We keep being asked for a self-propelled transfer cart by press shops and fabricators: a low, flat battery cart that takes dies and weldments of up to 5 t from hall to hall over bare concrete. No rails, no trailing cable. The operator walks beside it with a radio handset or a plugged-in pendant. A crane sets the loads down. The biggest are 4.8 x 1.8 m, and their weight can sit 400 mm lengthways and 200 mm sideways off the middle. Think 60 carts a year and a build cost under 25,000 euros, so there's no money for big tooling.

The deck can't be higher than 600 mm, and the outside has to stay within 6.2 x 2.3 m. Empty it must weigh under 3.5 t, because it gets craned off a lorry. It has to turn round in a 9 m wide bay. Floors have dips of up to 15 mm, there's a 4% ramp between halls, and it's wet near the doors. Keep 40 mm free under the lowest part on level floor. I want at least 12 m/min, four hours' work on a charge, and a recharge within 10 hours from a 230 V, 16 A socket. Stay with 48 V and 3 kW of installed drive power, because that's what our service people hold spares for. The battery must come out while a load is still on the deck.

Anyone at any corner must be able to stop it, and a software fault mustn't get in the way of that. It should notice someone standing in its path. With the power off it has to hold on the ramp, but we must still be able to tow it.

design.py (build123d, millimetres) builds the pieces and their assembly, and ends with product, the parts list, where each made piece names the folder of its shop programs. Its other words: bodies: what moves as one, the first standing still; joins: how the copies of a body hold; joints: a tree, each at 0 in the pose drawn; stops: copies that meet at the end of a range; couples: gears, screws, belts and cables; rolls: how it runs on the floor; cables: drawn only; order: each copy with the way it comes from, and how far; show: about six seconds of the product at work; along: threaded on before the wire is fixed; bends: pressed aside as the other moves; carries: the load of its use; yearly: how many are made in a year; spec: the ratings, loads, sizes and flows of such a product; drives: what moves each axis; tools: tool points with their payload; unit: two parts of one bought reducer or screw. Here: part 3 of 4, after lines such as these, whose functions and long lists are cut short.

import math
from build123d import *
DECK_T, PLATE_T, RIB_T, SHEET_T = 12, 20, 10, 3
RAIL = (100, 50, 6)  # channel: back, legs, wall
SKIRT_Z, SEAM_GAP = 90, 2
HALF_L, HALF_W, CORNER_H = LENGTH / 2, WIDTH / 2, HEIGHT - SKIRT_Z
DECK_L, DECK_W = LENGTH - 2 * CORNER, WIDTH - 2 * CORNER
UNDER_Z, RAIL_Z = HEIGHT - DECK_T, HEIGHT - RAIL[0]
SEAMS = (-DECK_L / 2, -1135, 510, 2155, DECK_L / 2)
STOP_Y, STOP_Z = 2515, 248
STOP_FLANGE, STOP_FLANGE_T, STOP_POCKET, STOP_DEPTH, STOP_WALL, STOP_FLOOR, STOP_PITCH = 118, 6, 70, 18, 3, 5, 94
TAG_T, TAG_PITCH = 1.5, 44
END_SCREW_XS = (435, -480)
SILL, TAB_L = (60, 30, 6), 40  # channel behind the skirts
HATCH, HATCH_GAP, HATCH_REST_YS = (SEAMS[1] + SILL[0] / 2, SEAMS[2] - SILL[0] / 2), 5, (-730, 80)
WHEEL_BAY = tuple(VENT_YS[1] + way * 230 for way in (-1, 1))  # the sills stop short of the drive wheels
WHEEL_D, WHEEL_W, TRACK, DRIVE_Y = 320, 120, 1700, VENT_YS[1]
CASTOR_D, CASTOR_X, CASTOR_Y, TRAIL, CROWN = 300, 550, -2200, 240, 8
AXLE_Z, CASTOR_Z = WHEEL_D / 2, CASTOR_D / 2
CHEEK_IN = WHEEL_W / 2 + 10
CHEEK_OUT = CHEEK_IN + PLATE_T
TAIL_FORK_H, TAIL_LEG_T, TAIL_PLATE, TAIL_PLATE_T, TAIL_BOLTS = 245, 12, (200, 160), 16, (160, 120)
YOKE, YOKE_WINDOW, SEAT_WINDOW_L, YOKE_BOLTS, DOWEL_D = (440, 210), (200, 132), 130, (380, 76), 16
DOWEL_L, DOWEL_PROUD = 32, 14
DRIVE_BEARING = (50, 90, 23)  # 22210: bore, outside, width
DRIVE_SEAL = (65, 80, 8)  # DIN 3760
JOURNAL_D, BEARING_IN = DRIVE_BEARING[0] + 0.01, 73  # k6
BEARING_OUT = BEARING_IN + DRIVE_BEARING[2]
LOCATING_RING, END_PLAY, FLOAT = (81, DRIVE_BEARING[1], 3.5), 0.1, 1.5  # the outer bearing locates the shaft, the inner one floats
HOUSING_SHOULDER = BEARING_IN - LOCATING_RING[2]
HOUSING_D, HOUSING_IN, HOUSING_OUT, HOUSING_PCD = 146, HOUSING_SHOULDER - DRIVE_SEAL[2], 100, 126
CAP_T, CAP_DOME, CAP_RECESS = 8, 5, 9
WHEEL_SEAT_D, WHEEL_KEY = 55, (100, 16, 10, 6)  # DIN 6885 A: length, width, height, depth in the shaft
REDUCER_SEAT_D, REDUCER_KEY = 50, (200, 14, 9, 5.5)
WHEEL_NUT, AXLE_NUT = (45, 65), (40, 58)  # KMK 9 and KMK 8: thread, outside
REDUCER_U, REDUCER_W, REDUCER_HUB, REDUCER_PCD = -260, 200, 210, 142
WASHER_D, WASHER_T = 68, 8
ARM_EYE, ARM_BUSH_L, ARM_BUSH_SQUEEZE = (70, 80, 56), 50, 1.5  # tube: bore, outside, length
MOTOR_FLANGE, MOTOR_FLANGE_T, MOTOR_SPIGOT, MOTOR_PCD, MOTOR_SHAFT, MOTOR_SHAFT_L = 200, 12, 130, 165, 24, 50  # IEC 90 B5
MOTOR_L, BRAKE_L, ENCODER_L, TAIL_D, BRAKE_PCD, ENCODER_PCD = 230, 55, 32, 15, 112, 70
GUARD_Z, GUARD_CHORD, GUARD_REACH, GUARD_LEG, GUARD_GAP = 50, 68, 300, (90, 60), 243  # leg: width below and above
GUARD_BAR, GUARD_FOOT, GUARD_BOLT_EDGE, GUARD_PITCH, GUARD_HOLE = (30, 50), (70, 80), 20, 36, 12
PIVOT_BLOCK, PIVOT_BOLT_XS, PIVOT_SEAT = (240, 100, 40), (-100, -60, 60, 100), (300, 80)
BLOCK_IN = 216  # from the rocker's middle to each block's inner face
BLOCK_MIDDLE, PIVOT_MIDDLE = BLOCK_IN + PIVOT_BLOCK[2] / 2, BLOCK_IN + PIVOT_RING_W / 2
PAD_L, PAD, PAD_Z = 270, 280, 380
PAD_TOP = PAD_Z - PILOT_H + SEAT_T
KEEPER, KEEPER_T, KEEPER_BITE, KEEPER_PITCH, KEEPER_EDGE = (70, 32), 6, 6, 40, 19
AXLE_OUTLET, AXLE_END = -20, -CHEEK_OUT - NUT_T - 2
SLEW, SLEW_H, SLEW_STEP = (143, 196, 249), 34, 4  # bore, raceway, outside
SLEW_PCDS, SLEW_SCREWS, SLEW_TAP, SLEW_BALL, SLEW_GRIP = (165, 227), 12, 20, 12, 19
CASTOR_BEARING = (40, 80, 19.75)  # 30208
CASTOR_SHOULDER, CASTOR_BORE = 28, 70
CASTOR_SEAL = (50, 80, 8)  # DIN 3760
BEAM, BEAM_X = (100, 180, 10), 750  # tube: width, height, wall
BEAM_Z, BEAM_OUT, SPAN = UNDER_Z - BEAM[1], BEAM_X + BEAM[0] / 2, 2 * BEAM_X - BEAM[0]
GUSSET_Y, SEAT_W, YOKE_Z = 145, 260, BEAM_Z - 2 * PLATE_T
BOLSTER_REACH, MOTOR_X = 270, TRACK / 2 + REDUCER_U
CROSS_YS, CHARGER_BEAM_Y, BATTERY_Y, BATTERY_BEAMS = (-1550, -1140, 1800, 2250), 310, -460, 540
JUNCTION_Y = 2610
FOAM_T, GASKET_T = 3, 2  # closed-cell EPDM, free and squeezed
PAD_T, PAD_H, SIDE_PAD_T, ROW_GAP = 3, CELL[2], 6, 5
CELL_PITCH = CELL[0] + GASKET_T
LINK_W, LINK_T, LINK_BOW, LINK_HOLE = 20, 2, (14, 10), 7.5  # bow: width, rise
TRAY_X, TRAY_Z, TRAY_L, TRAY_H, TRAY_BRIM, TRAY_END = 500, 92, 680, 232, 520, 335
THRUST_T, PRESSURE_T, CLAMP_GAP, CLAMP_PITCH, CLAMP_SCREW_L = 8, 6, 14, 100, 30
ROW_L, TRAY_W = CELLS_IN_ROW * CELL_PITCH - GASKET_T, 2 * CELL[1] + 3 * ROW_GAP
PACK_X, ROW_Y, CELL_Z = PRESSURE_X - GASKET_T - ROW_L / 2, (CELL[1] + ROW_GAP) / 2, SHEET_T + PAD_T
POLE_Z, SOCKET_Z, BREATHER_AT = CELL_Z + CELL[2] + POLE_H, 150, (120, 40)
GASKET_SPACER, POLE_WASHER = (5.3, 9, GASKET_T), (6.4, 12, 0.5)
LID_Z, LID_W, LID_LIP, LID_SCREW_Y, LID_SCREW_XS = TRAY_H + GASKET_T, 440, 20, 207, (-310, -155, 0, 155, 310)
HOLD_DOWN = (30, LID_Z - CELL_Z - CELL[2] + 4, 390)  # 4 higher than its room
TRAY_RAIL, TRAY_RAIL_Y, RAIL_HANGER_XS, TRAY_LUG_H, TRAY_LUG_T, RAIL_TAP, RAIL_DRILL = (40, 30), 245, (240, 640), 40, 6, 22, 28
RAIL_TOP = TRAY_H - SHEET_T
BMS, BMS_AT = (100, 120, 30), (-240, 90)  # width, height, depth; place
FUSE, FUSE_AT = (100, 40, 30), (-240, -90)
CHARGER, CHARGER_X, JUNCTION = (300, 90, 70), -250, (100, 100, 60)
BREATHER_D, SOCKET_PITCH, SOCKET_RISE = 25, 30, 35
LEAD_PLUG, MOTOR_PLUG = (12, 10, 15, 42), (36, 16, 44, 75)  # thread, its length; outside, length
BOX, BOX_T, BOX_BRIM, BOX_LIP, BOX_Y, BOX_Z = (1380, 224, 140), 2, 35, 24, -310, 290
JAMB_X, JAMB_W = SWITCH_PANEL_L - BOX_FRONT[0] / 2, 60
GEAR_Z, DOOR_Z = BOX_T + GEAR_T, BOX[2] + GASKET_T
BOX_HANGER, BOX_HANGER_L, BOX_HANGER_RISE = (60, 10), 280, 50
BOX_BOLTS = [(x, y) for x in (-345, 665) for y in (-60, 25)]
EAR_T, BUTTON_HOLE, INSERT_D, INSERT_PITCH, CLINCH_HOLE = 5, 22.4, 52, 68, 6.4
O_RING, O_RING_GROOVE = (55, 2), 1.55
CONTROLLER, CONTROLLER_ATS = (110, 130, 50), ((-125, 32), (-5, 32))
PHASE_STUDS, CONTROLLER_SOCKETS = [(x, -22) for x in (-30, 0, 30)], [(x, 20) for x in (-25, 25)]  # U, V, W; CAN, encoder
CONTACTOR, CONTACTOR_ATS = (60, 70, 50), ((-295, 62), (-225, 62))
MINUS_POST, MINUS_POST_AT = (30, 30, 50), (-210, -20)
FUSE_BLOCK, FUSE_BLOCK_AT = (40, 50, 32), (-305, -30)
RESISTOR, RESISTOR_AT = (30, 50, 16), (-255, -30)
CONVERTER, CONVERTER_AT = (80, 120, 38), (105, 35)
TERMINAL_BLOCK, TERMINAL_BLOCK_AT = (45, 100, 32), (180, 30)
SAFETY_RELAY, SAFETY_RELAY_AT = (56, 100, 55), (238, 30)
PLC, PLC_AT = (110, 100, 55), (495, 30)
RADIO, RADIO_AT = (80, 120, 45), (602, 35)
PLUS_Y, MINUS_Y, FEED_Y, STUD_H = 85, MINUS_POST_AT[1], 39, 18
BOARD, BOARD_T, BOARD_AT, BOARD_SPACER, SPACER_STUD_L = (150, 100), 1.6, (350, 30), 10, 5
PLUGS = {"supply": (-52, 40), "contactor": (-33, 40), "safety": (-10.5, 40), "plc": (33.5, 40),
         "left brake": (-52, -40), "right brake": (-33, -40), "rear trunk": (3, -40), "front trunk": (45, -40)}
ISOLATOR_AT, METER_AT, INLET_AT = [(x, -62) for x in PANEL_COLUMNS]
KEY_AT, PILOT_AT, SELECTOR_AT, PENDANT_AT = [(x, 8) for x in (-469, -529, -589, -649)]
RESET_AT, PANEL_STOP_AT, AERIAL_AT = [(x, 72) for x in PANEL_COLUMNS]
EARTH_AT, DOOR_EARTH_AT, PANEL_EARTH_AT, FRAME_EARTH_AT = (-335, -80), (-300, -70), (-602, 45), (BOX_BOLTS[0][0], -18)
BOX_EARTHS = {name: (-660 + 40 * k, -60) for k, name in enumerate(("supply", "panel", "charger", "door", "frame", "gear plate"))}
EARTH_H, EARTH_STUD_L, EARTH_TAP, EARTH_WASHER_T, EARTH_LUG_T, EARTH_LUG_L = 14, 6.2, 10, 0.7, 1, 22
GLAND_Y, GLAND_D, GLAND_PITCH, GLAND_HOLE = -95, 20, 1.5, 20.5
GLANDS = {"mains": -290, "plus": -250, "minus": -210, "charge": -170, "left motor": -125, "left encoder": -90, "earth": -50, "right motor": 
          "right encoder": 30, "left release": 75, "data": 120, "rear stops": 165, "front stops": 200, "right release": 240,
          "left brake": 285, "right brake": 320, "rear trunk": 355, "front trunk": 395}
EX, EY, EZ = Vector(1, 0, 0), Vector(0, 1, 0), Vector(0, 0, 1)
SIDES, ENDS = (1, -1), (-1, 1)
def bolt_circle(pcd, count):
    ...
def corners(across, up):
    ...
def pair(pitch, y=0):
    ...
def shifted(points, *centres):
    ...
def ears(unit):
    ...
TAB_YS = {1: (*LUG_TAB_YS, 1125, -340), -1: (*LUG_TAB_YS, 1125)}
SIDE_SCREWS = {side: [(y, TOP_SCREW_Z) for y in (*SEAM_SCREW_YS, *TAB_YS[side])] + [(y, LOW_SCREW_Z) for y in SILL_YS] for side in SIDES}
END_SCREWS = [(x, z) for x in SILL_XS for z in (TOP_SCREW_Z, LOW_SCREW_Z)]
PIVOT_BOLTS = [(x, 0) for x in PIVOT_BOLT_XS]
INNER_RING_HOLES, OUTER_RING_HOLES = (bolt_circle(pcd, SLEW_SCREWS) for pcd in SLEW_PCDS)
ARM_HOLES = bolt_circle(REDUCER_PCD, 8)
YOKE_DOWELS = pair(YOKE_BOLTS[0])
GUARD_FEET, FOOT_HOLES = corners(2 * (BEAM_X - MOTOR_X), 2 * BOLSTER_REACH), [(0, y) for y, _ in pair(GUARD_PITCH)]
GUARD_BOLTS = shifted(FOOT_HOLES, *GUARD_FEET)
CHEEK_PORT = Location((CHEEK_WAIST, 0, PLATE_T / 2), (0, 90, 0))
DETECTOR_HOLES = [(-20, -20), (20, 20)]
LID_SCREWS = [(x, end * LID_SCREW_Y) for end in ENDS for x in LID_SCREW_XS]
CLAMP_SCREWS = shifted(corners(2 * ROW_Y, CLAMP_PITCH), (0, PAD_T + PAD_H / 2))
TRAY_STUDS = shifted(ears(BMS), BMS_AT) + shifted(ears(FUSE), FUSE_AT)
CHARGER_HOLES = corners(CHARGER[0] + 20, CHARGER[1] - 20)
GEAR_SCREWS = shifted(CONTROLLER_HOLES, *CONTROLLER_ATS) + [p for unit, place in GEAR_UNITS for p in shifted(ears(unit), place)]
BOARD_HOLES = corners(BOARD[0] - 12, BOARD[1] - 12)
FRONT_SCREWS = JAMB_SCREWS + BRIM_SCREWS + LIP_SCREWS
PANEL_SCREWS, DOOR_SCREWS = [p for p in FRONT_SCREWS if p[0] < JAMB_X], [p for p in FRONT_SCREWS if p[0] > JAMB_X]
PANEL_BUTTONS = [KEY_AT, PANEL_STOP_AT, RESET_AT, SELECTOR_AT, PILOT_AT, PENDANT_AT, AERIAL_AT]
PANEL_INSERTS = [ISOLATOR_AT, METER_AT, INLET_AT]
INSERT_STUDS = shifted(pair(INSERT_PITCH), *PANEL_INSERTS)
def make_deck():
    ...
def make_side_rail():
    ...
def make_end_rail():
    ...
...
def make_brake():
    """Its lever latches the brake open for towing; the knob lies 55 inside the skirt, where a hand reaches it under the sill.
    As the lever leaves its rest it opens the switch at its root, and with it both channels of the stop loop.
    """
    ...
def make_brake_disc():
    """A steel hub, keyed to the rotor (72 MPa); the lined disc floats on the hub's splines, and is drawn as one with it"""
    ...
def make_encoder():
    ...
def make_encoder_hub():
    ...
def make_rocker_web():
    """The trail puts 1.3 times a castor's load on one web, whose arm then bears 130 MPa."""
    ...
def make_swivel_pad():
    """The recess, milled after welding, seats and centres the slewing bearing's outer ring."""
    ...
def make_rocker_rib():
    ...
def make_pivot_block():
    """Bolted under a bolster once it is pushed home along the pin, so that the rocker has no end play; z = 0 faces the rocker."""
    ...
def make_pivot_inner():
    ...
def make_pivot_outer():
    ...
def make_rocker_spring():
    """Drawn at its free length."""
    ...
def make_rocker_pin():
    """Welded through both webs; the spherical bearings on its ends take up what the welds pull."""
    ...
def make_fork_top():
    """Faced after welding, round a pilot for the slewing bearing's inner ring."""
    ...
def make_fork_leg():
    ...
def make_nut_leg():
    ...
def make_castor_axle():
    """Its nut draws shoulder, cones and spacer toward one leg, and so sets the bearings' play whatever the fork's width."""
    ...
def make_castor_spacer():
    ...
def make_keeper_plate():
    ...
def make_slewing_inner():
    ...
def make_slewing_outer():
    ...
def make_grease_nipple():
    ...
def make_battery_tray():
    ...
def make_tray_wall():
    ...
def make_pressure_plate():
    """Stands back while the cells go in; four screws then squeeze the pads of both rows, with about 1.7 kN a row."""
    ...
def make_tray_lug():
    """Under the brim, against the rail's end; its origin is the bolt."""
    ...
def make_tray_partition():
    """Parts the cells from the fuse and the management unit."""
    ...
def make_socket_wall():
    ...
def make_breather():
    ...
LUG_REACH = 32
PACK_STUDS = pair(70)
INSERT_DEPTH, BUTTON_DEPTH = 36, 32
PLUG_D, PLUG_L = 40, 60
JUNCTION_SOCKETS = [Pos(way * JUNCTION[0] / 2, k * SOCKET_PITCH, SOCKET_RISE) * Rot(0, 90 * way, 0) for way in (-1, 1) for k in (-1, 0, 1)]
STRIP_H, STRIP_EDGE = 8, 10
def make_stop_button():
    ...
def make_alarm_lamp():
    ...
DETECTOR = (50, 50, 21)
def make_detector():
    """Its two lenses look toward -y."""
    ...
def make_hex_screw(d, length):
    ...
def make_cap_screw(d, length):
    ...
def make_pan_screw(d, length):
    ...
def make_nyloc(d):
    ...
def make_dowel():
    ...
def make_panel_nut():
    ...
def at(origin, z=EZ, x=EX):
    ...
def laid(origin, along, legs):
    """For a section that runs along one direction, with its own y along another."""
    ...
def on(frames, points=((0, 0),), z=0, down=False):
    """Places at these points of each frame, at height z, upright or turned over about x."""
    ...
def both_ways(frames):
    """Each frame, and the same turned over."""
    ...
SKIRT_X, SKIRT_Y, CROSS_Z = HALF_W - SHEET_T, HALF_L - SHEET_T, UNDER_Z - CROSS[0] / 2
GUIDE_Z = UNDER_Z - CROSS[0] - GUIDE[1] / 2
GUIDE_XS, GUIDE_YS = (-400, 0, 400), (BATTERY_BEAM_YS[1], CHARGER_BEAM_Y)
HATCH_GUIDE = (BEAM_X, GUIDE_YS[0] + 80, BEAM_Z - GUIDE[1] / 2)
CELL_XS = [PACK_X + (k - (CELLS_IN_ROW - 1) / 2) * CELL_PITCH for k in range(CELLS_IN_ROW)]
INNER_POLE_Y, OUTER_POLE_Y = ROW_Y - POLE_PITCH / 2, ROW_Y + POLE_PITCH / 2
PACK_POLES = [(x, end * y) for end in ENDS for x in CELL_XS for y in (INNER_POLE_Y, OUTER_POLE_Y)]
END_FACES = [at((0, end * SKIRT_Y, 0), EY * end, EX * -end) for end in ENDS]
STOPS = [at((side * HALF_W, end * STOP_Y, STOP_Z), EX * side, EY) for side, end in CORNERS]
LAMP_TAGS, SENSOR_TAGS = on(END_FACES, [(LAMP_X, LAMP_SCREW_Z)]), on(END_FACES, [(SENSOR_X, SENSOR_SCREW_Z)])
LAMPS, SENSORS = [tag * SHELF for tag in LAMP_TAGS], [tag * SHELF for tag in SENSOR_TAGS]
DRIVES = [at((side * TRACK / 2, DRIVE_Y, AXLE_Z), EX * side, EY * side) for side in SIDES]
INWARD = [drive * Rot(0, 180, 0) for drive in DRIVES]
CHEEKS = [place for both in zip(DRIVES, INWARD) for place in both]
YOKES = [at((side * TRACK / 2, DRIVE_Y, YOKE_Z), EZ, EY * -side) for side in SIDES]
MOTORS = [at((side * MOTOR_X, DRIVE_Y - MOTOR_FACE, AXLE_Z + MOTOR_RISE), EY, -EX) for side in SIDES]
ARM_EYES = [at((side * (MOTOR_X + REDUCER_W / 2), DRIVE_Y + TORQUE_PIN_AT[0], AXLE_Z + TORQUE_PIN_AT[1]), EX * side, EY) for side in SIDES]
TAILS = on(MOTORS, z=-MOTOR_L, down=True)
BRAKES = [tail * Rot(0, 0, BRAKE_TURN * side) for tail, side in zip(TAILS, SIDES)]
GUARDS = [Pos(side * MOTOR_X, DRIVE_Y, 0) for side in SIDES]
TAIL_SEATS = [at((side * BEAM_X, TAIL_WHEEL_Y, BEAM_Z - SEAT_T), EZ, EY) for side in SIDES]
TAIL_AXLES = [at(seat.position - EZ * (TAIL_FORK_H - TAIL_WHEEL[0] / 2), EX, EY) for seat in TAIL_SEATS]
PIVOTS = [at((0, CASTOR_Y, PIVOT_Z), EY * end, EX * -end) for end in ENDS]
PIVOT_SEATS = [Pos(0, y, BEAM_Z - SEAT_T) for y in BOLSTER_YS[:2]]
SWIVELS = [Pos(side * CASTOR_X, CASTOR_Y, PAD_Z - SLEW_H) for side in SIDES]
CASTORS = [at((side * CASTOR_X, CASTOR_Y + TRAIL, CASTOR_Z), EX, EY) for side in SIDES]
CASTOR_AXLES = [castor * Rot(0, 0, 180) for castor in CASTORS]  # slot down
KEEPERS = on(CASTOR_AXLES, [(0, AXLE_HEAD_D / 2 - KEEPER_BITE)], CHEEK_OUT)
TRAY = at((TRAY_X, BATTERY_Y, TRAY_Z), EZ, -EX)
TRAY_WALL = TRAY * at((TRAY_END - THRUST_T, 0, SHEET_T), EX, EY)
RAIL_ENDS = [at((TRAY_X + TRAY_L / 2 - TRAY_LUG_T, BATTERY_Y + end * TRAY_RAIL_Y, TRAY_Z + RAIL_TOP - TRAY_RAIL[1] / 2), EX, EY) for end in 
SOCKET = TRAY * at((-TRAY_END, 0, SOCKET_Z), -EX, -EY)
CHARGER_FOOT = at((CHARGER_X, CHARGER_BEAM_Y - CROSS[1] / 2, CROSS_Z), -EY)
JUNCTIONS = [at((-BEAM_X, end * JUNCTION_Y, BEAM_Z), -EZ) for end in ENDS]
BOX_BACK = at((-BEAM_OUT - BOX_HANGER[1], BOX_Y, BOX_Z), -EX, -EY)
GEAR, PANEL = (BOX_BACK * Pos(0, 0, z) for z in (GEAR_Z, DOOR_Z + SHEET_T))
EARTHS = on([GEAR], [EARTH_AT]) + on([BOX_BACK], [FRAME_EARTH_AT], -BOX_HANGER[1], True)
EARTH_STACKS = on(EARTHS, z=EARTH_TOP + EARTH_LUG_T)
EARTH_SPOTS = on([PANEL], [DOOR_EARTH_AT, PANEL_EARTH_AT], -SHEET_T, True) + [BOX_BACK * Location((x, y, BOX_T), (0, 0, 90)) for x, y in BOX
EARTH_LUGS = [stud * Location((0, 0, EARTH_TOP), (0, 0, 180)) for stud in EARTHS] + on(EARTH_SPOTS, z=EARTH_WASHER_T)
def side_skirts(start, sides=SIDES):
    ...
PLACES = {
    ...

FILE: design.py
    "Skirt tab": [laid((side * SKIRT_X, y, RAIL_Z), EZ, EX * -side) for side in SIDES for y in TAB_YS[side]]
    + [laid((-end * x, end * SKIRT_Y, RAIL_Z), EZ, EY * -end) for end in ENDS for x in END_SCREW_XS]
    + [laid((SKIRT_X, y, RAIL_Z), EZ, -EX) for y in HATCH_REST_YS],
    "Box hanger": [laid((-BEAM_OUT - BOX_HANGER[1] / 2, BOX_Y - x, BOX_Z), EZ, EX) for x, _ in BOX_BOLTS[::2]],
    "Cable guide": [laid((-MOTOR_X, y, GUIDE_Z), EY, EZ) for y in GUIDE_YS] + [laid((x, GUIDE_YS[0], GUIDE_Z), EX, EZ) for x in GUIDE_XS[:2]]
    + [laid((x, CHARGER_BEAM_Y, GUIDE_Z), EX, EZ) for x in GUIDE_XS] + [laid(HATCH_GUIDE, EX, EZ)],

    "Front skirt": side_skirts(SEAMS[0]),
    "Middle skirt": side_skirts(SEAMS[1], [1]),
    "Control skirt": side_skirts(SEAMS[1], [-1]),
    "Drive skirt": side_skirts(SEAMS[2]),
    "Rear skirt": side_skirts(SEAMS[3]),
    "Lamp skirt": END_FACES,
    "Detector skirt": on(END_FACES, [(-DECK_W / 2, 0)]),
    "Side screw": [at((side * HALF_W, y, z), EX * side, EY) for side in SIDES for y, z in SIDE_SCREWS[side]],
    "End screw": on(END_FACES, END_SCREWS, SHEET_T),
    "Stop housing": STOPS,
    "Housing screw": on(STOPS, corners(STOP_PITCH, STOP_PITCH), STOP_FLANGE_T),
    "Housing nut": on(STOPS, corners(STOP_PITCH, STOP_PITCH), -SHEET_T, True),
    "Stop button": on(STOPS, z=-STOP_DEPTH) + on([PANEL], [PANEL_STOP_AT]),
    "Panel nut": on(STOPS, z=-STOP_DEPTH - STOP_FLOOR, down=True) + on(LAMPS, z=-SHEET_T, down=True) + on([PANEL], PANEL_BUTTONS, -SHEET_T, True),
    "Lamp plate": on(LAMP_TAGS, z=SHEET_T),
    "Detector plate": on(SENSOR_TAGS, z=SHEET_T),
    "End bracket": [tag * at((0, 0, 0), -EZ, EY) for tag in LAMP_TAGS + SENSOR_TAGS],
    "Bracket screw": on(LAMP_TAGS + SENSOR_TAGS, pair(TAG_PITCH), SHEET_T + TAG_T),
    "Bracket nut": on(LAMP_TAGS + SENSOR_TAGS, pair(TAG_PITCH), -SHEET_T, True),
    "Alarm lamp": LAMPS,
    "Detector": SENSORS,
    "Detector screw": on(SENSORS, DETECTOR_HOLES, DETECTOR[2]),
    "Detector nut": on(SENSORS, DETECTOR_HOLES, -SHEET_T, True),

    "Yoke plate": YOKES,
    "Yoke cheek": on(CHEEKS, z=CHEEK_IN),
    "Torque pin": on(ARM_EYES, z=-REDUCER_U - REDUCER_W / 2 - CHEEK_IN - 3, down=True),
    "Yoke dowel": on(YOKES, YOKE_DOWELS, PLATE_T - DOWEL_PROUD),
    "Yoke bolt": on(YOKES, corners(*YOKE_BOLTS), down=True),
    "Drive core": DRIVES,
    "Tread": DRIVES,
    "Drive shaft": DRIVES,
    "Wheel key": DRIVES,
    "Reducer key": on(DRIVES, z=REDUCER_U),
    "Wheel spacer": on(DRIVES, z=WHEEL_W / 2),
    "Reducer spacer": on(INWARD, z=BEARING_OUT),
    "Bearing housing": CHEEKS,
    "Drive bearing inner": on(CHEEKS, z=BEARING_IN),
    "Drive bearing outer": on(CHEEKS, z=BEARING_IN),
    "Housing seal": on(CHEEKS, z=HOUSING_IN),
    "Cap seal": on(INWARD, z=BEARING_OUT + FLOAT + 1),
    "Locating ring": on(DRIVES, z=HOUSING_SHOULDER),
    "Wheel nut": on(DRIVES, z=BEARING_OUT),
    "Lock nut": on(CASTORS, z=-CHEEK_OUT, down=True),
    "Blind cap": on(DRIVES, z=HOUSING_OUT),
    "Seal cap": on(INWARD, z=HOUSING_OUT),
    "Cap bolt": on(CHEEKS, bolt_circle(HOUSING_PCD, 4), HOUSING_OUT + CAP_T),
    "Bearing nipple": [cheek * CHEEK_PORT for cheek in on(CHEEKS, z=CHEEK_IN)],
    "Reducer": [at((side * MOTOR_X, DRIVE_Y, AXLE_Z), EX, EY) for side in SIDES],
    "Reducer output": on(DRIVES, z=REDUCER_U),
    "Reducer input": MOTORS,
    "Torque arm": [at((side * (MOTOR_X + (REDUCER_W + RIB_T) / 2) - RIB_T / 2, DRIVE_Y, AXLE_Z), EX, EY) for side in SIDES],
    "Arm eye": ARM_EYES,
    "Arm bush": on(ARM_EYES, z=(ARM_EYE[2] - ARM_BUSH_L) / 2),
    "Arm bolt": on(DRIVES, ARM_HOLES, REDUCER_U + REDUCER_W / 2 + RIB_T),
    "End washer": on(INWARD, z=REDUCER_HUB / 2 - REDUCER_U),
    "End bolt": on(INWARD, z=REDUCER_HUB / 2 - REDUCER_U + WASHER_T),
    "Motor": MOTORS,
    "Motor rotor": MOTORS,
    "Motor bolt": on(MOTORS, bolt_circle(MOTOR_PCD, 4), -MOTOR_FLANGE_T, True),
    "Brake": BRAKES,
    "Brake disc": TAILS,
    "Brake screw": on(BRAKES, bolt_circle(BRAKE_PCD, 3), BRAKE_L),
    "Encoder": on(BRAKES, z=BRAKE_L),
    "Encoder hub": on(TAILS, z=BRAKE_L),
    "Encoder screw": on(BRAKES, bolt_circle(ENCODER_PCD, 2), BRAKE_L + EAR_T),
    "Motor plug": [motor * MOTOR_SOCKET for motor in MOTORS],
    "Lead plug": [brake * socket for brake in BRAKES for socket in (BRAKE_SOCKET, Pos(0, 0, BRAKE_L) * ENCODER_SOCKET, RELEASE_SOCKET)]
    + [box * socket for box in JUNCTIONS for socket in JUNCTION_SOCKETS],
    "Guard runner": [guard * at((x, 0, GUARD_Z), EX, EY) for guard in GUARDS for x, _ in pair(GUARD_GAP + PLATE_T)],
    "Guard bar": [guard * at((0, y, GUARD_Z + GUARD_BAR[1] / 2), EX, EY) for guard in GUARDS for y, _ in pair(2 * GUARD_REACH + GUARD_BAR[0])],
    "Guard foot": [guard * Location((x, y, BEAM_Z - PLATE_T), (0, 0, 180 * (x < 0))) for guard in GUARDS for x, y in GUARD_FEET],
    "Guard bolt": on(GUARDS, GUARD_BOLTS, BEAM_Z - PLATE_T, True),
    "Tail fork": TAIL_AXLES,
    "Tail wheel": TAIL_AXLES,
    "Tail bolt": on(TAIL_SEATS, corners(*TAIL_BOLTS), -TAIL_PLATE_T, True),

    "Rocker web": on(PIVOTS, z=PAD / 2),
    "Swivel pad": on(SWIVELS, z=SLEW_H),
    "Rocker rib": [at((side * 200, CASTOR_Y, PAD_Z + PLATE_T / 2), EX, EY) for side in SIDES],
    "Pivot block": on(PIVOTS, z=BLOCK_IN),
    "Pivot bearing inner": on(PIVOTS, z=PIVOT_MIDDLE),
    "Pivot bearing outer": on(PIVOTS, z=PIVOT_MIDDLE),
    "Pivot bolt": on(PIVOT_SEATS, PIVOT_BOLTS, -PIVOT_BLOCK[1], True),
    "Rocker spring": [Pos(side * CASTOR_X, CASTOR_Y, PAD_TOP) for side in SIDES],
    "Rocker pin": PIVOTS[:1],
    "Keeper plate": KEEPERS,
    "Keeper screw": on(KEEPERS, pair(KEEPER_PITCH, KEEPER_EDGE), KEEPER_T),
    "Grease nipple": on(CASTORS, z=AXLE_END, down=True),
    "Slewing inner": SWIVELS,
    "Slewing outer": SWIVELS,
    "Fork screw": on(SWIVELS, INNER_RING_HOLES, SLEW_GRIP),
    "Pad bolt": on(SWIVELS, OUTER_RING_HOLES, SLEW_H + PAD_TOP - PAD_Z),
    "Fork top": SWIVELS,
    "Fork leg": on(CASTORS, z=CHEEK_IN + PLATE_T / 2),
    "Nut leg": on(CASTORS, z=-CHEEK_IN - PLATE_T / 2),
    "Castor core": CASTORS,
    "Castor tread": CASTORS,
    "Castor axle": CASTOR_AXLES,
    "Castor bearing inner": on(both_ways(CASTORS), z=CASTOR_SHOULDER),
    "Castor bearing outer": on(both_ways(CASTORS), z=CASTOR_SHOULDER),
    "Castor seal": on(both_ways(CASTORS), z=WHEEL_W / 2 - 1 - CASTOR_SEAL[2]),
    "Castor spacer": on(CASTORS, z=-CHEEK_IN),

    "Battery tray": [TRAY],
    "Tray wall": [TRAY_WALL],
    "Pressure plate": on([TRAY_WALL], z=-CLAMP_GAP - PRESSURE_T),
    "Clamp screw": on([TRAY_WALL], CLAMP_SCREWS, CLAMP_SCREW_L - CLAMP_GAP),
    "Tray lug": [rail * Location((0, 0, TRAY_LUG_T / 2), (0, 180 * (end < 0), 0)) for rail, end in zip(RAIL_ENDS, ENDS)],
    "Tray partition": [TRAY * at((PACK_X - ROW_L / 2 - GASKET_T, 0, SHEET_T), -EX, -EY)],
    "Socket wall": [TRAY * at((SHEET_T - TRAY_END, 0, SHEET_T), -EX, -EY)],
    "Breather": on([SOCKET], [BREATHER_AT]),
    "Lid gasket": on([TRAY], z=LID_Z - FOAM_T),
    "Lid spacer": on([TRAY], LID_SCREWS, TRAY_H),
    "Lid nut": on([TRAY], LID_SCREWS, RAIL_TOP, True),
    "Lid screw": on([TRAY], LID_SCREWS, LID_Z + SHEET_T),
    "Tray lid": on([TRAY], z=LID_Z + SHEET_T, down=True),
    "Tray bolt": on(RAIL_ENDS, z=TRAY_LUG_T),
    "Floor pad": on([TRAY], [(PACK_X, 0)], SHEET_T),
    "Side pad": [TRAY * at((PACK_X, k * 2 * ROW_Y, CELL_Z + PAD_H / 2), EY) for k in (-1, 1, 0)],
    "End pad": [TRAY * at((PACK_X + way * (ROW_L + GASKET_T) / 2, 0, CELL_Z + PAD_H / 2), EX, EY) for way in (1, -1)],
    "Hold down": [TRAY * at((PACK_X - ROW_L / 2, 0, LID_Z - HOLD_DOWN[1] / 2), EX, EY)],
    "Cell pad": [TRAY * at((x + (CELL_PITCH - FOAM_T) / 2, end * ROW_Y, CELL_Z + PAD_H / 2), EX, EY) for end in ENDS for x in CELL_XS[:-1]],
    "Cell": on([TRAY], [(x, end * ROW_Y) for end in ENDS for x in CELL_XS], CELL_Z),
    "Cell link": on([TRAY], [(x + CELL_PITCH / 2, end * (INNER_POLE_Y if k % 2 else OUTER_POLE_Y)) for end in ENDS for k, x in enumerate(CELL_XS[:-1])], POLE_Z)
    + [TRAY * at((CELL_XS[-1], 0, POLE_Z), EZ, EY)],
    "Cable lug": on([TRAY], [(CELL_XS[0], end * INNER_POLE_Y) for end in ENDS], POLE_Z),
    "Pole washer": on([TRAY], PACK_POLES, POLE_Z + LINK_T),
    "Pole screw": on([TRAY], PACK_POLES, POLE_Z + LINK_T + POLE_WASHER[2]),
    "Battery manager": on([TRAY], [BMS_AT], SHEET_T),
    "Main fuse": on([TRAY], [FUSE_AT], SHEET_T),
    "Tray stud": on([TRAY], TRAY_STUDS),
    "Tray nut": on([TRAY], TRAY_STUDS, SHEET_T + EAR_T),
    "Battery socket": [SOCKET],
    "Battery plug": [SOCKET],
    "Socket stud": on([SOCKET], pair(INSERT_PITCH), -SHEET_T),
    "Socket nut": on([SOCKET], pair(INSERT_PITCH), EAR_T),
    "Charger": [CHARGER_FOOT],
    "Charger screw": on([CHARGER_FOOT], CHARGER_HOLES, EAR_T),
    "Junction box": JUNCTIONS,
    "Junction screw": on(JUNCTIONS, ears(JUNCTION), EAR_T),

    "Control box": [BOX_BACK],
    "Jamb": on([BOX_BACK], z=BOX[2]),
    "Switch panel": [PANEL],
    "Panel gasket": on([BOX_BACK], z=DOOR_Z - FOAM_T),
    "Panel spacer": on([BOX_BACK], PANEL_SCREWS, BOX[2]),
    "Panel screw": on([PANEL], PANEL_SCREWS),
    "Box cover": [BOX_BACK * at((0, way * BOX[1] / 2, 0), EY * way, EZ) for way in (1, -1)],
    "Clinch nut": on([BOX_BACK], FRONT_SCREWS, BOX[2] - BOX_T, True),
    "Box bolt": on([BOX_BACK], BOX_BOLTS, -BOX_HANGER[1], True),
    "Gear plate": on([BOX_BACK], z=BOX_T),
    "Gland": on([BOX_BACK], [(x, GLAND_Y) for x in GLANDS.values()], down=True),
    "Motor controller": on([GEAR], CONTROLLER_ATS),
    "Contactor": on([GEAR], CONTACTOR_ATS),

    "Precharge resistor": on([GEAR], [RESISTOR_AT]),
    "Safety relay": on([GEAR], [SAFETY_RELAY_AT]),
    "Terminal block": on([GEAR], [TERMINAL_BLOCK_AT]),
    "Minus post": on([GEAR], [MINUS_POST_AT]),
    "Fuse block": on([GEAR], [FUSE_BLOCK_AT]),
    "Converter": on([GEAR], [CONVERTER_AT]),
    "PLC": on([GEAR], [PLC_AT]),
    "Radio receiver": on([GEAR], [RADIO_AT]),
    "Gear screw": on([GEAR], GEAR_SCREWS, EAR_T),
    "Earth washer": EARTHS + EARTH_SPOTS + EARTH_STACKS,
    "Earth lug": EARTH_LUGS,
    "Earth screw": on(EARTH_STACKS, z=EARTH_WASHER_T),
    "Earth stud": on(EARTHS, z=EARTH_WASHER_T),
    "Board spacer": on([GEAR], shifted(BOARD_HOLES, BOARD_AT)),
    "Relay board": on([GEAR], [BOARD_AT], BOARD_SPACER),
    "Board screw": on([GEAR], shifted(BOARD_HOLES, BOARD_AT), BOARD_SPACER + BOARD_T),
    "Door gasket": on([BOX_BACK], z=DOOR_Z - FOAM_T),
    "Door spacer": on([BOX_BACK], DOOR_SCREWS, BOX[2]),
    "Door": on([BOX_BACK], z=DOOR_Z),
    "Door screw": on([PANEL], DOOR_SCREWS),
    "Key switch": on([PANEL], [KEY_AT]),
    "Selector": on([PANEL], [SELECTOR_AT]),
    "Reset button": on([PANEL], [RESET_AT]),
    "Pilot lamp": on([PANEL], [PILOT_AT]),
    "Pendant socket": on([PANEL], [PENDANT_AT]),
    "Pendant cap": on([PANEL], [PENDANT_AT]),
    "Aerial": on([PANEL], [AERIAL_AT]),
    "Isolator": on([PANEL], [ISOLATOR_AT]),
    "Charge meter": on([PANEL], [METER_AT]),
    "Mains inlet": on([PANEL], [INLET_AT]),
    "Inlet cap": on([PANEL], [INLET_AT]),
    "Flange O-ring": on([PANEL], PANEL_INSERTS, O_RING_GROOVE / 2) + on([SOCKET], z=O_RING_GROOVE / 2),
    "Insert stud": on([PANEL], INSERT_STUDS, -SHEET_T),
    "Insert nut": on([PANEL], INSERT_STUDS, EAR_T),
    "Door earth stud": on([PANEL], [DOOR_EARTH_AT], down=True),
    "Panel earth stud": on([PANEL], [PANEL_EARTH_AT], down=True),
    "Box earth stud": on([BOX_BACK], BOX_EARTHS.values()),
    "Earth nut": on(EARTH_SPOTS, z=EARTH_WASHER_T + EARTH_LUG_T),
}


def placed(name, piece):
    return [place * piece for place in PLACES[name]]


# ---- Wiring

POWER, PHASES, MAINS, CHARGE = 9, 12, 8, 9  # diameters: 25 mm2; 3 x 6 mm2; 3 x 1.5 mm2; 2 x 4 + 2 x 0.5 mm2
LEAD, CORE, WIRE, TAP = 6, 4, 2.4, 1.6  # sheathed lead of up to 4 x 0.75 mm2; cores of 6, 1.5 and 0.35 mm2
PIN_PITCH, HEADER_H, SERVICE_LOOP = 5.08, 10, 250
RED, BLACK, ORANGE, GREY, GREEN, STOP_YELLOW = (f"{colour} rubber" for colour in ("red", "black", "orange", "grey", "green", "yellow"))
BUS_Z, LOOM_Z = CONTACTOR[2] + 15, 84  # levels above the gear plate of the power cables and of the signal wires
BIGHT_X, BIGHT_Z = -675, 38  # how far and how deep the switch panel's leads loop behind it


def cable(d, finish, *path):
    """A cable along straight runs, with bends of four diameters' radius where they meet."""
    path = [Vector(p) for p in path]
    ways = [(b - a).normalized() for a, b in zip(path, path[1:])]
    through = [(path[0], ways[0])]
    for corner, before, after in zip(path[1:], ways, ways[1:]):
        back = 4 * d * math.tan(math.radians(before.get_angle(after)) / 2)
        through += [(corner - before * back, before), (corner + after * back, after)] if back > 0.5 else []
    through.append((path[-1], ways[-1]))
    return {"d": d, "finish": finish, "through": [["frame", point, way] for point, way in through]}


def spot(frame, x, y, z):
    return (frame * Pos(x, y, z)).position


def in_box(*points):
    return [spot(GEAR, *p) for p in points]


def lead_from(terminal, level):
    """From a terminal to the loom. Leads of the switch panel lie in a bight, which lets it come 180 out and turn round."""
    x, y, z = terminal
    bight = [(BIGHT_X, y, level), (BIGHT_X, y, BIGHT_Z), (JAMB_X - JAMB_W, y, BIGHT_Z), (JAMB_X, y, level)]
    return [terminal, (x, y, level), *(bight if x < JAMB_X and z > LOOM_Z else [])]


def jumper(start, end, finish=GREY, d=WIRE, level=LOOM_Z, via=()):
    """A wire that arches from one terminal in the box to another."""
    out, back = (lead_from(p, level)[:2 if max(start[0], end[0]) < JAMB_X else None] for p in (start, end))
    return cable(d, finish, *in_box(*out, *[(*p, level) for p in via], *reversed(back)))


def twin(start, end):
    """Two such wires side by side, out and back."""
    return [jumper(*[(x + way * PIN_PITCH / 2, y, z) for x, y, z in (start, end)], finish, level=LOOM_Z + way * WIRE / 2)
            for way, finish in ((-1, RED), (1, BLACK))]


def strip(unit, place, x, edge):
    """A terminal on a module's upper (1) or lower (-1) strip."""
    return place[0] + x, place[1] + edge * (unit[1] / 2 - STRIP_EDGE), unit[2] + STRIP_H


def behind_panel(place, x=0, y=0, depth=BUTTON_DEPTH):
    return place[0] + x, place[1] + y, DOOR_Z + SHEET_T - depth - GEAR_Z


def seen_from(frame, place, *point):
    """A point of a copy, in another frame's coordinates."""
    return tuple(spot(frame.inverse() * place, *point))


def into_plug(place, plug):
    return [spot(place, 0, 0, plug[3] * reach) for reach in (1.8, 1)]


def board_plug(name, pins=0):
    """The top of a plug on the relay board, so many pins from its middle."""
    x, y = shifted([PLUGS[name]], BOARD_AT)[0]
    return x + pins * PIN_PITCH, y, BOARD_SPACER + BOARD_T + HEADER_H


def out_of_box(name, level, reach=100):
    """From above a gland, through it and on behind the box."""
    return in_box((GLANDS[name], GLAND_Y, level), (GLANDS[name], GLAND_Y, -reach))


def from_terminal(terminal, name, reach, level=BUS_Z):
    return in_box(terminal, (*terminal[:2], level)) + out_of_box(name, level, reach)


def battery_cables():
    """Cells to fuse and management unit, on to the socket, and from the plug through three guides into the control box."""
    level, back, cables = SHEET_T + FUSE[2] + STUD_H, INSERT_DEPTH - TRAY_END, []
    for end, (x, y), finish in ((-1, FUSE_AT, RED), (1, BMS_AT, BLACK)):
        outlet, inlet = (x + stud for stud, _ in PACK_STUDS)
        lug = (CELL_XS[0] - LUG_REACH, end * INNER_POLE_Y, POLE_Z + 6)
        cables.append(cable(POWER, finish, *[spot(TRAY, *p) for p in (lug, (inlet, y, lug[2]), (inlet, y, level))]))
        run = (outlet, y, level), (outlet, y, level + 30), (back + 60, end * 12, SOCKET_Z), (back, end * 12, SOCKET_Z)
        cables.append(cable(POWER, finish, *[spot(TRAY, *p) for p in run]))
    x, y, top, loom = BMS_AT[0] + 35, BMS_AT[1] + 52, SHEET_T + BMS[2], LID_Z - 5
    thermistor = (CELL_XS[0] - LINK_W / 2, OUTER_POLE_Y, POLE_Z + LINK_T), (x, y, POLE_Z + LINK_T), (x, y, top)
    data = (x - 70, y - 100, top), (x - 70, y - 100, SOCKET_Z - 18), (x - 70, 0, SOCKET_Z - 18), (back, 0, SOCKET_Z - 18)
    for k, (u, v, w) in enumerate(seen_from(TRAY, place, -12, 0, LINK_T) for place in PLACES["Cell link"] + PLACES["Cable lug"]):
        lane, pin = math.copysign(45 + k * TAP, v), y - (k + 2) * TAP
        run = (u, v, w), (u, v, loom), (u, lane, loom), (x + 40, lane, loom), (x, pin, loom), (x, pin, top)
        cables.append(cable(TAP, GREY, *[spot(TRAY, *p) for p in run]))
    isolator, low = behind_panel(ISOLATOR_AT, y=-12, depth=INSERT_DEPTH), BUS_Z - POWER - 3
    bight = [(*p, low) for p in (isolator[:2], (INLET_AT[0] + 25, isolator[1]), (INLET_AT[0] + 25, 30), (JAMB_X - JAMB_W, 30), (JAMB_X, GLAND_Y))]
    for d, finish, lane, start in ((POWER, RED, 12, in_box(isolator, *bight) + out_of_box("plus", low, 260)),
                                   (POWER, BLACK, -12, in_box((*MINUS_POST_AT, BUS_Z - POWER)) + out_of_box("minus", BUS_Z - POWER, 260)),
                                   (LEAD, GREY, 0, from_terminal(strip(TERMINAL_BLOCK, TERMINAL_BLOCK_AT, -10, -1), "data", 260))):
        guides = (GUIDE_XS[0] - 80, GUIDE_YS[0], GUIDE_Z), (GUIDE_XS[1] + 60, GUIDE_YS[0], GUIDE_Z), *[(u, *HATCH_GUIDE[1:]) for u in (150, DECK_W / 2)]
        cables.append(cable(d, finish, *start, *[Vector(p) + EZ * lane for p in guides], *[spot(SOCKET, 0, lane, PLUG_L + reach) for reach in (55, 0)]))
    return cables + [cable(WIRE, GREY, *[spot(TRAY, *p) for p in run]) for run in (thermistor, data)]


def contactor_stud(k, y):
    return CONTACTOR_ATS[k][0], y, BUS_Z


def contactor_tab(k, side, y=0):
    """A terminal of a contactor's coil (1) or mirror contact (-1)."""
    return CONTACTOR_ATS[k][0] + 22 * side, CONTACTOR_ATS[k][1] + y, CONTACTOR[2]


def box_cables():
    """Traction power, the supplies, and the PLC's signals."""
    (near_x, _), (far_x, _) = CONTROLLER_ATS
    switched, feed, minus = behind_panel(ISOLATOR_AT, y=12, depth=INSERT_DEPTH), contactor_stud(0, PLUS_Y), (*MINUS_POST_AT, BUS_Z)
    bight = [(*p, BUS_Z) for p in (switched[:2], (INLET_AT[0] + 35, switched[1]), (INLET_AT[0] + 35, PLUS_Y))]
    return [
        cable(POWER, RED, *in_box(switched, *bight, feed)),
        cable(POWER, RED, *in_box(contactor_stud(0, FEED_Y), contactor_stud(1, FEED_Y))),
        *[cable(POWER, finish, *in_box((a, y, BUS_Z), (b, y, BUS_Z)))
          for finish, y, source in ((RED, PLUS_Y, CONTACTOR_ATS[1][0]), (BLACK, MINUS_Y, MINUS_POST_AT[0])) for a, b in ((source, near_x), (near_x, far_x))],
        *[jumper(contactor_stud(1, y), strip(RESISTOR, RESISTOR_AT, 0, edge), RED) for y, edge in ((FEED_Y, -1), (PLUS_Y, 1))],
        jumper(feed, strip(FUSE_BLOCK, FUSE_BLOCK_AT, 8, 1), RED, CORE),
        jumper(minus, strip(FUSE_BLOCK, FUSE_BLOCK_AT, 0, -1), BLACK, CORE),
        *twin(strip(FUSE_BLOCK, FUSE_BLOCK_AT, -8, -1), strip(PLC, PLC_AT, 12, -1)),
        jumper(strip(FUSE_BLOCK, FUSE_BLOCK_AT, -8, 1), behind_panel(KEY_AT, y=5), RED),
        jumper(behind_panel(KEY_AT, y=-5), strip(CONVERTER, CONVERTER_AT, -10, -1), RED),
        jumper(minus, strip(CONVERTER, CONVERTER_AT, -25, -1), BLACK),
        *twin(behind_panel(METER_AT, y=-15, depth=INSERT_DEPTH), strip(CONVERTER, CONVERTER_AT, 10, -1)),
        *twin(behind_panel(METER_AT, y=15, depth=INSERT_DEPTH), strip(TERMINAL_BLOCK, TERMINAL_BLOCK_AT, -10, 1)),
        *twin(strip(TERMINAL_BLOCK, TERMINAL_BLOCK_AT, -10, 1), strip(PLC, PLC_AT, -30, -1)),
        *twin(strip(CONVERTER, CONVERTER_AT, 20, 1), board_plug("supply")),
        *twin(board_plug("contactor"), contactor_tab(1, 1)),
        *[jumper(board_plug("plc", pin - 3.5), strip(PLC, PLC_AT, pin * PIN_PITCH - 42, 1)) for pin in range(8)],
        *twin(strip(PLC, PLC_AT, 40, 1), strip(RADIO, RADIO_AT, -20, 1)),
        *twin(strip(PLC, PLC_AT, 40, -1), strip(RADIO, RADIO_AT, -20, -1)),
        jumper(strip(RADIO, RADIO_AT, 0, -1), behind_panel(AERIAL_AT), BLACK),
        *twin(strip(PLC, PLC_AT, 0, -1), behind_panel(SELECTOR_AT, y=-6)),
        *twin(strip(PLC, PLC_AT, 25, -1), behind_panel(PENDANT_AT, y=-6)),
        *[wire for x, socket in zip((-20, -40), shifted(CONTROLLER_SOCKETS[:1], *CONTROLLER_ATS))
          for wire in twin(strip(PLC, PLC_AT, x, -1), (*socket, CONTROLLER[2] + STRIP_H))],
    ]


def stop_cables():
    """Both channels of the stop loop, the reset circuit through the contactors' mirror contacts, and the safety relay's outputs."""
    relay = SAFETY_RELAY, SAFETY_RELAY_AT
    loop = [(strip(*relay, -16, 1), behind_panel(PANEL_STOP_AT, y=5)),
            (behind_panel(PANEL_STOP_AT, y=-5), behind_panel(PENDANT_AT, y=6)),
            (behind_panel(PENDANT_AT), behind_panel(SELECTOR_AT, y=6)),
            (behind_panel(SELECTOR_AT, y=6), strip(RADIO, RADIO_AT, 0, 1)),
            (strip(RADIO, RADIO_AT, 20, 1), behind_panel(SELECTOR_AT)),
            (behind_panel(SELECTOR_AT), strip(TERMINAL_BLOCK, TERMINAL_BLOCK_AT, 0, 1)),
            (strip(TERMINAL_BLOCK, TERMINAL_BLOCK_AT, 10, 1), strip(*relay, -5, 1))]
    reset = [(strip(*relay, 8, 1), behind_panel(RESET_AT, y=5)),
             (behind_panel(RESET_AT, y=-5), contactor_tab(0, -1, -8)),
             (contactor_tab(0, -1, 8), contactor_tab(1, -1, 8)),
             (contactor_tab(1, -1, -8), strip(*relay, 14, 1))]
    return [
        *[wire for ends in loop for wire in twin(*ends)],
        *[jumper(*ends) for ends in reset],
        *[jumper(board_plug("safety", pin), strip(*relay, 10 + pin * PIN_PITCH, -1)) for pin in (-1, 0, 1)],
        *twin(strip(*relay, -10, -1), contactor_tab(0, 1)),
        *twin(contactor_tab(0, 1), behind_panel(PILOT_AT)),
    ]


def charger_cables():
    """Mains to the charger, its output to the fuse block, and the earth wires, each from its own stud on the box's back."""
    inlet, fused = behind_panel(INLET_AT, y=-17, depth=INSERT_DEPTH), strip(FUSE_BLOCK, FUSE_BLOCK_AT, 7, -1)
    mains, charge = ([spot(CHARGER_FOOT, -CHARGER[0] / 2 - reach, y, CHARGER[2] / 2) for reach in (70, 0)] for y in (15, -15))
    plate, frame, door, panel, *lugs = (seen_from(GEAR, lug, EARTH_LUG_L - 3, 0, 6) for lug in EARTH_LUGS)
    stud, slack = dict(zip(BOX_EARTHS, lugs)), [(JAMB_X - JAMB_W, y) for y in (-20, 10)]
    return [
        cable(MAINS, BLACK, *in_box(inlet, (*inlet[:2], BIGHT_Z), (METER_AT[0], GLAND_Y, BIGHT_Z)), *out_of_box("mains", BIGHT_Z, 290), *mains),
        cable(CHARGE, BLACK, *from_terminal(fused, "charge", 320, LOOM_Z - 6), *charge),
        jumper(behind_panel(INLET_AT, x=-12, depth=INSERT_DEPTH), stud["supply"], GREEN, via=slack),
        jumper(stud["panel"], panel, GREEN, level=LOOM_Z + 8, via=slack),
        cable(WIRE, GREEN, *in_box(stud["charger"], (*stud["charger"][:2], BIGHT_Z), (JAMB_X - JAMB_W, GLAND_Y, BIGHT_Z)),
              *out_of_box("mains", BIGHT_Z, 290), *mains),  # the mains cable's third core
        jumper(stud["gear plate"], plate, GREEN, level=BIGHT_Z),
        jumper(door, stud["door"], GREEN, level=LOOM_Z + 12, via=[(door[0] + SERVICE_LOOP, door[1] + y) for y in (0, 30)]),
        cable(LEAD, GREEN, *in_box(stud["frame"], (*stud["frame"][:2], BUS_Z + 10)), *out_of_box("earth", BUS_Z + 10, 80), *in_box((*frame[:2], -80), frame)),
    ]


def drive_cables():
    """Phases, encoder, brake and release switch of each motor, each to its plug. The left ones cross the cart through the guides."""
    cables, lane_z, sheath_z = [], GUIDE_Z - 16, 10
    for k, (side, hand) in enumerate(zip(SIDES, ("left", "right"))):
        cores = shifted(bolt_circle(CORE + 1, 3), (GLANDS[f"{hand} motor"], GLAND_Y))
        for stud, core in zip(shifted(PHASE_STUDS, CONTROLLER_ATS[k]), cores):
            cables.append(jumper((*stud, CONTROLLER[2] + STUD_H), (*core, sheath_z), BLACK, CORE, LOOM_Z + 8))
        socket = (*shifted(CONTROLLER_SOCKETS, CONTROLLER_ATS[k])[1], CONTROLLER[2] + STRIP_H)
        brake_guide, release_guide = ([(lane - 4 * side - MOTOR_X, GUIDE_YS[0] + way * 50, lane_z) for way in (-1, 1)] for lane in (-14, 14))
        brake, encoder, release = (into_plug(plug, LEAD_PLUG) for plug in PLACES["Lead plug"][3 * k:3 * k + 3])
        in_loop = strip(TERMINAL_BLOCK, TERMINAL_BLOCK_AT, -5 * side, -1)
        runs = ((PHASES, ORANGE, 0, out_of_box(f"{hand} motor", sheath_z, 170 + 40 * side), into_plug(PLACES["Motor plug"][k], MOTOR_PLUG)),
                (LEAD, GREY, 14, from_terminal(socket, f"{hand} encoder", 150 + 40 * side, LOOM_Z + 16), encoder),
                (LEAD, BLACK, -14, from_terminal(board_plug(f"{hand} brake"), f"{hand} brake", 150) + brake_guide, brake),
                (LEAD, STOP_YELLOW, -21, from_terminal(in_loop, f"{hand} release", 190, BUS_Z + 8) + release_guide, release))
        for d, finish, lane, start, end in runs:
            if side > 0:
                guides = [(way * (GUIDE_XS[-1] + 80), CHARGER_BEAM_Y + lane, lane_z) for way in (-1, 1)]
            else:
                guides = [(lane - MOTOR_X, CHARGER_BEAM_Y + way * 55, lane_z) for way in (-1, 1)]
            cables.append(cable(d, finish, *start, *guides, *end))
    return cables


def over_wheel_bay(x, z, layer):
    """Out of the right sill, up one post, along the edge of the drive seat and down the other post."""
    ledge, top = LEAD - SPAN / 2 - SEAT_W, BEAM_Z + (layer + 0.5) * LEAD
    posts = [y + way * (SILL[0] / 2 + layer * LEAD) for y, way in zip(WHEEL_BAY, ENDS)]
    return [p for y, way in zip(posts, ENDS) for p in ((ledge, y, top), (ledge, y, z), (x, y + way * 90, z))[::way]]


def end_cables():
    """To each junction box a stop cable and a signal trunk, tied into the open right sill; from there leads to stops, lamp and detector."""
    cables, level = [], BEAM_Z - SOCKET_RISE
    inner, outer = (-BEAM_X + way * (JUNCTION[0] / 2 + LEAD_PLUG[3]) for way in (1, -1))
    for k, (end, name) in enumerate(zip(ENDS, ("front", "rear"))):
        first, middle, last = (end * (JUNCTION_Y + n * SOCKET_PITCH) for n in (-1, 0, 1))
        trunks = ((STOP_YELLOW, strip(TERMINAL_BLOCK, TERMINAL_BLOCK_AT, 10 - 10 * k, -1), "stops", middle), (GREY, board_plug(f"{name} trunk"), "trunk", last))
        for layer, (finish, terminal, what, y) in enumerate(trunks):
            start, x, z = from_terminal(terminal, f"{name} {what}", 80), 2 * SILL[2] - SKIRT_X, SKIRT_Z + SILL[2] + (layer + 0.5) * LEAD
            bay = over_wheel_bay(x, z, layer) if end > 0 else []
            run = (start[-1].X, start[-1].Y, z), (x, start[-1].Y, z), *bay, (x, y, z), (outer - 45, y, z), (outer - 45, y, level), (outer, y, level)
            cables.append(cable(LEAD, finish, *start, *run))
        left_stop, right_stop = ([spot(stop, 0, 0, -STOP_DEPTH - BUTTON_DEPTH - reach) for reach in (35, 0)] for stop in STOPS[k::2])
        lamp = [spot(LAMPS[k], 0, reach, 8 - BUTTON_DEPTH) for reach in (70, 10)]
        detector = [spot(SENSORS[k], 0, DETECTOR[1] / 2 + reach, DETECTOR[2] / 2) for reach in (50, 0)]
        near, far = (detector, lamp) if end < 0 else (lamp, detector)
        cables.append(cable(LEAD, STOP_YELLOW, (outer, first, level), (outer - 30, first, level), *right_stop))
        cables.append(cable(LEAD, GREY, (inner, first, level), (inner + 45, first, level), *near))
        past_castor = [(BEAM_X + way * 120, middle, STOP_Z) for way in (-1, 1)]
        for finish, y, lane, target in ((GREY, last, 0, far), (STOP_YELLOW, middle, 10, past_castor + left_stop)):
            rail, shelf = end * (DECK_L / 2 + 30 - lane), RAIL_Z + RAIL[2] + LEAD
            across = [(x * way, v, z) for way in (-1, 1) for x, v, z in ((380, rail, shelf), (500, end * (DECK_L / 2 - 50), shelf + 15))[::way]]
            cables.append(cable(LEAD, finish, (inner, y, level), (inner + 110, y, level), *across, *target))
    return cables


if __name__ == "__main__":
    assembly = Compound(children=[
        *placed("Deck", make_deck()),  # Deck
        *placed("Side rail", make_side_rail()),  # Side rail
        *placed("End rail", make_end_rail()),  # End rail
        *placed("Corner post", make_corner_post()),  # Corner post
        *placed("Corner cap", make_corner_cap()),  # Corner cap
        *placed("Main beam", make_main_beam()),  # Main beam
        *placed("Beam cap", make_beam_cap()),  # Beam cap
        *placed("Bolster", make_bolster()),  # Bolster
        *placed("Drive bolster", make_drive_bolster()),  # Drive bolster
        *placed("Cross beam", make_cross_beam()),  # Cross beam
        *placed("Charger beam", make_charger_beam()),  # Charger beam
        *placed("Outrigger", make_outrigger()),  # Outrigger
        *placed("Lashing lug", make_lashing_lug()),  # Lashing lug
        *placed("Lifting socket", make_lifting_socket()),  # Lifting socket
        *placed("Tow gusset", make_tow_gusset()),  # Tow gusset
        *placed("Tow lug", make_tow_lug()),  # Tow lug
        *placed("Seat gusset", make_seat_gusset()),  # Seat gusset
        *placed("Drive seat", make_drive_seat()),  # Drive seat
        *placed("Pivot seat", make_pivot_seat()),  # Pivot seat
        *placed("Tail seat", make_tail_seat()),  # Tail seat
        *placed("Rocker stop", make_rocker_stop()),  # Rocker stop
        *placed("Tray rail", make_tray_rail()),  # Tray rail
        *placed("Rail hanger", make_rail_hanger()),  # Rail hanger
        *placed("Side sill", make_side_sill()),  # Side sill
        *placed("Front sill", make_front_sill()),  # Front sill
        *placed("Hatch sill", make_hatch_sill()),  # Hatch sill
        *placed("Short sill", make_short_sill()),  # Short sill
        *placed("Rear sill", make_rear_sill()),  # Rear sill
        *placed("End sill", make_end_sill()),  # End sill
        *placed("Skirt post", make_skirt_post()),  # Skirt post
        *placed("Skirt tab", make_skirt_tab()),  # Skirt tab
        *placed("Box hanger", make_box_hanger()),  # Box hanger
        *placed("Cable guide", make_cable_guide()),  # Cable guide
        *placed("Front skirt", make_front_skirt()),  # Front skirt
        *placed("Middle skirt", make_middle_skirt()),  # Middle skirt
        *placed("Control skirt", make_control_skirt()),  # Control skirt
        *placed("Drive skirt", make_drive_skirt()),  # Drive skirt
        *placed("Rear skirt", make_rear_skirt()),  # Rear skirt
        *placed("Lamp skirt", make_lamp_skirt()),  # Lamp skirt
        *placed("Detector skirt", make_detector_skirt()),  # Detector skirt
        *placed("Side screw", make_hex_screw(6, 10)),  # Side screw
        *placed("End screw", make_hex_screw(6, 10)),  # End screw
        *placed("Stop housing", make_stop_housing()),  # Stop housing
        *placed("Housing screw", make_pan_screw(4, 16)),  # Housing screw
        *placed("Housing nut", make_nyloc(4)),  # Housing nut
        *placed("Stop button", make_stop_button()),  # Stop button
        *placed("Panel nut", make_panel_nut()),  # Panel nut
        *placed("Lamp plate", make_lamp_plate()),  # Lamp plate
        *placed("Detector plate", make_detector_plate()),  # Detector plate
        *placed("End bracket", make_end_bracket()),  # End bracket
        *placed("Bracket screw", make_pan_screw(4, 14)),  # Bracket screw
        *placed("Bracket nut", make_nyloc(4)),  # Bracket nut
        *placed("Alarm lamp", make_alarm_lamp()),  # Alarm lamp
        *placed("Detector", make_detector()),  # Detector
        *placed("Detector screw", make_pan_screw(4, 30)),  # Detector screw
        *placed("Detector nut", make_nyloc(4)),  # Detector nut
        *placed("Yoke plate", make_yoke_plate()),  # Yoke plate
        *placed("Yoke cheek", make_yoke_cheek()),  # Yoke cheek
        *placed("Torque pin", make_torque_pin()),  # Torque pin
        *placed("Yoke dowel", make_dowel()),  # Yoke dowel
        *placed("Yoke bolt", make_hex_screw(16, 40)),  # Yoke bolt
        *placed("Drive core", make_drive_core()),  # Drive core
        *placed("Tread", make_tread()),  # Tread
        *placed("Drive shaft", make_drive_shaft()),  # Drive shaft
        *placed("Wheel key", make_key(WHEEL_KEY, WHEEL_SEAT_D)),  # Wheel key
        *placed("Reducer key", make_key(REDUCER_KEY, REDUCER_SEAT_D)),  # Reducer key
        *placed("Wheel spacer", make_wheel_spacer()),  # Wheel spacer
        *placed("Reducer spacer", make_reducer_spacer()),  # Reducer spacer
        *placed("Bearing housing", make_bearing_housing()),  # Bearing housing
        *placed("Drive bearing inner", make_inner_ring(DRIVE_BEARING)),  # Drive bearing inner
        *placed("Drive bearing outer", make_grooved_ring(DRIVE_BEARING)),  # Drive bearing outer
        *placed("Housing seal", make_ring(*DRIVE_SEAL)),  # Housing seal
        *placed("Cap seal", make_ring(*DRIVE_SEAL)),  # Cap seal
        *placed("Locating ring", make_ring(*LOCATING_RING)),  # Locating ring
        *placed("Wheel nut", make_lock_nut(*WHEEL_NUT)),  # Wheel nut
        *placed("Lock nut", make_lock_nut(*AXLE_NUT)),  # Lock nut
        *placed("Blind cap", make_blind_cap()),  # Blind cap
        *placed("Seal cap", make_seal_cap()),  # Seal cap
        *placed("Cap bolt", make_hex_screw(10, 35)),  # Cap bolt
        *placed("Bearing nipple", make_grease_nipple()),  # Bearing nipple
        *placed("Reducer", make_reducer()),  # Reducer
        *placed("Reducer output", make_reducer_output()),  # Reducer output
        *placed("Reducer input", make_reducer_input()),  # Reducer input
        *placed("Torque arm", make_torque_arm()),  # Torque arm
        *placed("Arm eye", make_arm_eye()),  # Arm eye
        *placed("Arm bush", make_arm_bush()),  # Arm bush
        *placed("Arm bolt", make_hex_screw(12, 30)),  # Arm bolt
        *placed("End washer", make_end_washer()),  # End washer
        *placed("End bolt", make_hex_screw(16, 45)),  # End bolt
        *placed("Motor", make_motor()),  # Motor
        *placed("Motor rotor", make_motor_rotor()),  # Motor rotor
        *placed("Motor bolt", make_hex_screw(10, 25)),  # Motor bolt
        *placed("Brake", make_brake()),  # Brake
        *placed("Brake disc", make_brake_disc()),  # Brake disc
        *placed("Brake screw", make_cap_screw(6, 65)),  # Brake screw
        *placed("Encoder", make_encoder()),  # Encoder
        *placed("Encoder hub", make_encoder_hub()),  # Encoder hub
        *placed("Encoder screw", make_pan_screw(4, 10)),  # Encoder screw
        *placed("Motor plug", make_plug(MOTOR_PLUG)),  # Motor plug
        *placed("Lead plug", make_plug(LEAD_PLUG)),  # Lead plug
        *placed("Guard runner", make_guard_runner()),  # Guard runner
        *placed("Guard bar", make_guard_bar()),  # Guard bar
        *placed("Guard foot", make_guard_foot()),  # Guard foot
        *placed("Guard bolt", make_hex_screw(10, 35)),  # Guard bolt
        *placed("Tail fork", make_tail_fork()),  # Tail fork
        *placed("Tail wheel", make_tail_wheel()),  # Tail wheel
        *placed("Tail bolt", make_hex_screw(16, 40)),  # Tail bolt
        *placed("Rocker web", make_rocker_web()),  # Rocker web
        *placed("Swivel pad", make_swivel_pad()),  # Swivel pad
        *placed("Rocker rib", make_rocker_rib()),  # Rocker rib
        *placed("Pivot block", make_pivot_block()),  # Pivot block
        *placed("Pivot bearing inner", make_pivot_inner()),  # Pivot bearing inner
        *placed("Pivot bearing outer", make_pivot_outer()),  # Pivot bearing outer
        *placed("Pivot bolt", make_hex_screw(16, 120)),  # Pivot bolt
        *placed("Rocker spring", make_rocker_spring()),  # Rocker spring
        *placed("Rocker pin", make_rocker_pin()),  # Rocker pin
        *placed("Keeper plate", make_keeper_plate()),  # Keeper plate
        *placed("Keeper screw", make_hex_screw(8, 20)),  # Keeper screw
        *placed("Grease nipple", make_grease_nipple()),  # Grease nipple
        *placed("Slewing inner", make_slewing_inner()),  # Slewing inner
        *placed("Slewing outer", make_slewing_outer()),  # Slewing outer
        *placed("Fork screw", make_cap_screw(10, 35)),  # Fork screw
        *placed("Pad bolt", make_hex_screw(10, 40)),  # Pad bolt
        *placed("Fork top", make_fork_top()),  # Fork top
        *placed("Fork leg", make_fork_leg()),  # Fork leg
        *placed("Nut leg", make_nut_leg()),  # Nut leg
        *placed("Castor core", make_castor_core()),  # Castor core
        *placed("Castor tread", make_castor_tread()),  # Castor tread
        *placed("Castor axle", make_castor_axle()),  # Castor axle
        *placed("Castor bearing inner", make_inner_ring(CASTOR_BEARING)),  # Castor bearing inner
        *placed("Castor bearing outer", make_outer_ring(CASTOR_BEARING)),  # Castor bearing outer
        *placed("Castor seal", make_ring(*CASTOR_SEAL)),  # Castor seal
        *placed("Castor spacer", make_castor_spacer()),  # Castor spacer
        *placed("Battery tray", make_battery_tray()),  # Battery tray
        *placed("Tray wall", make_tray_wall()),  # Tray wall
        *placed("Pressure plate", make_pressure_plate()),  # Pressure plate
        *placed("Clamp screw", make_hex_screw(8, CLAMP_SCREW_L)),  # Clamp screw
        *placed("Tray lug", make_tray_lug()),  # Tray lug
        *placed("Tray partition", make_tray_partition()),  # Tray partition
        *placed("Socket wall", make_socket_wall()),  # Socket wall
        *placed("Breather", make_breather()),  # Breather
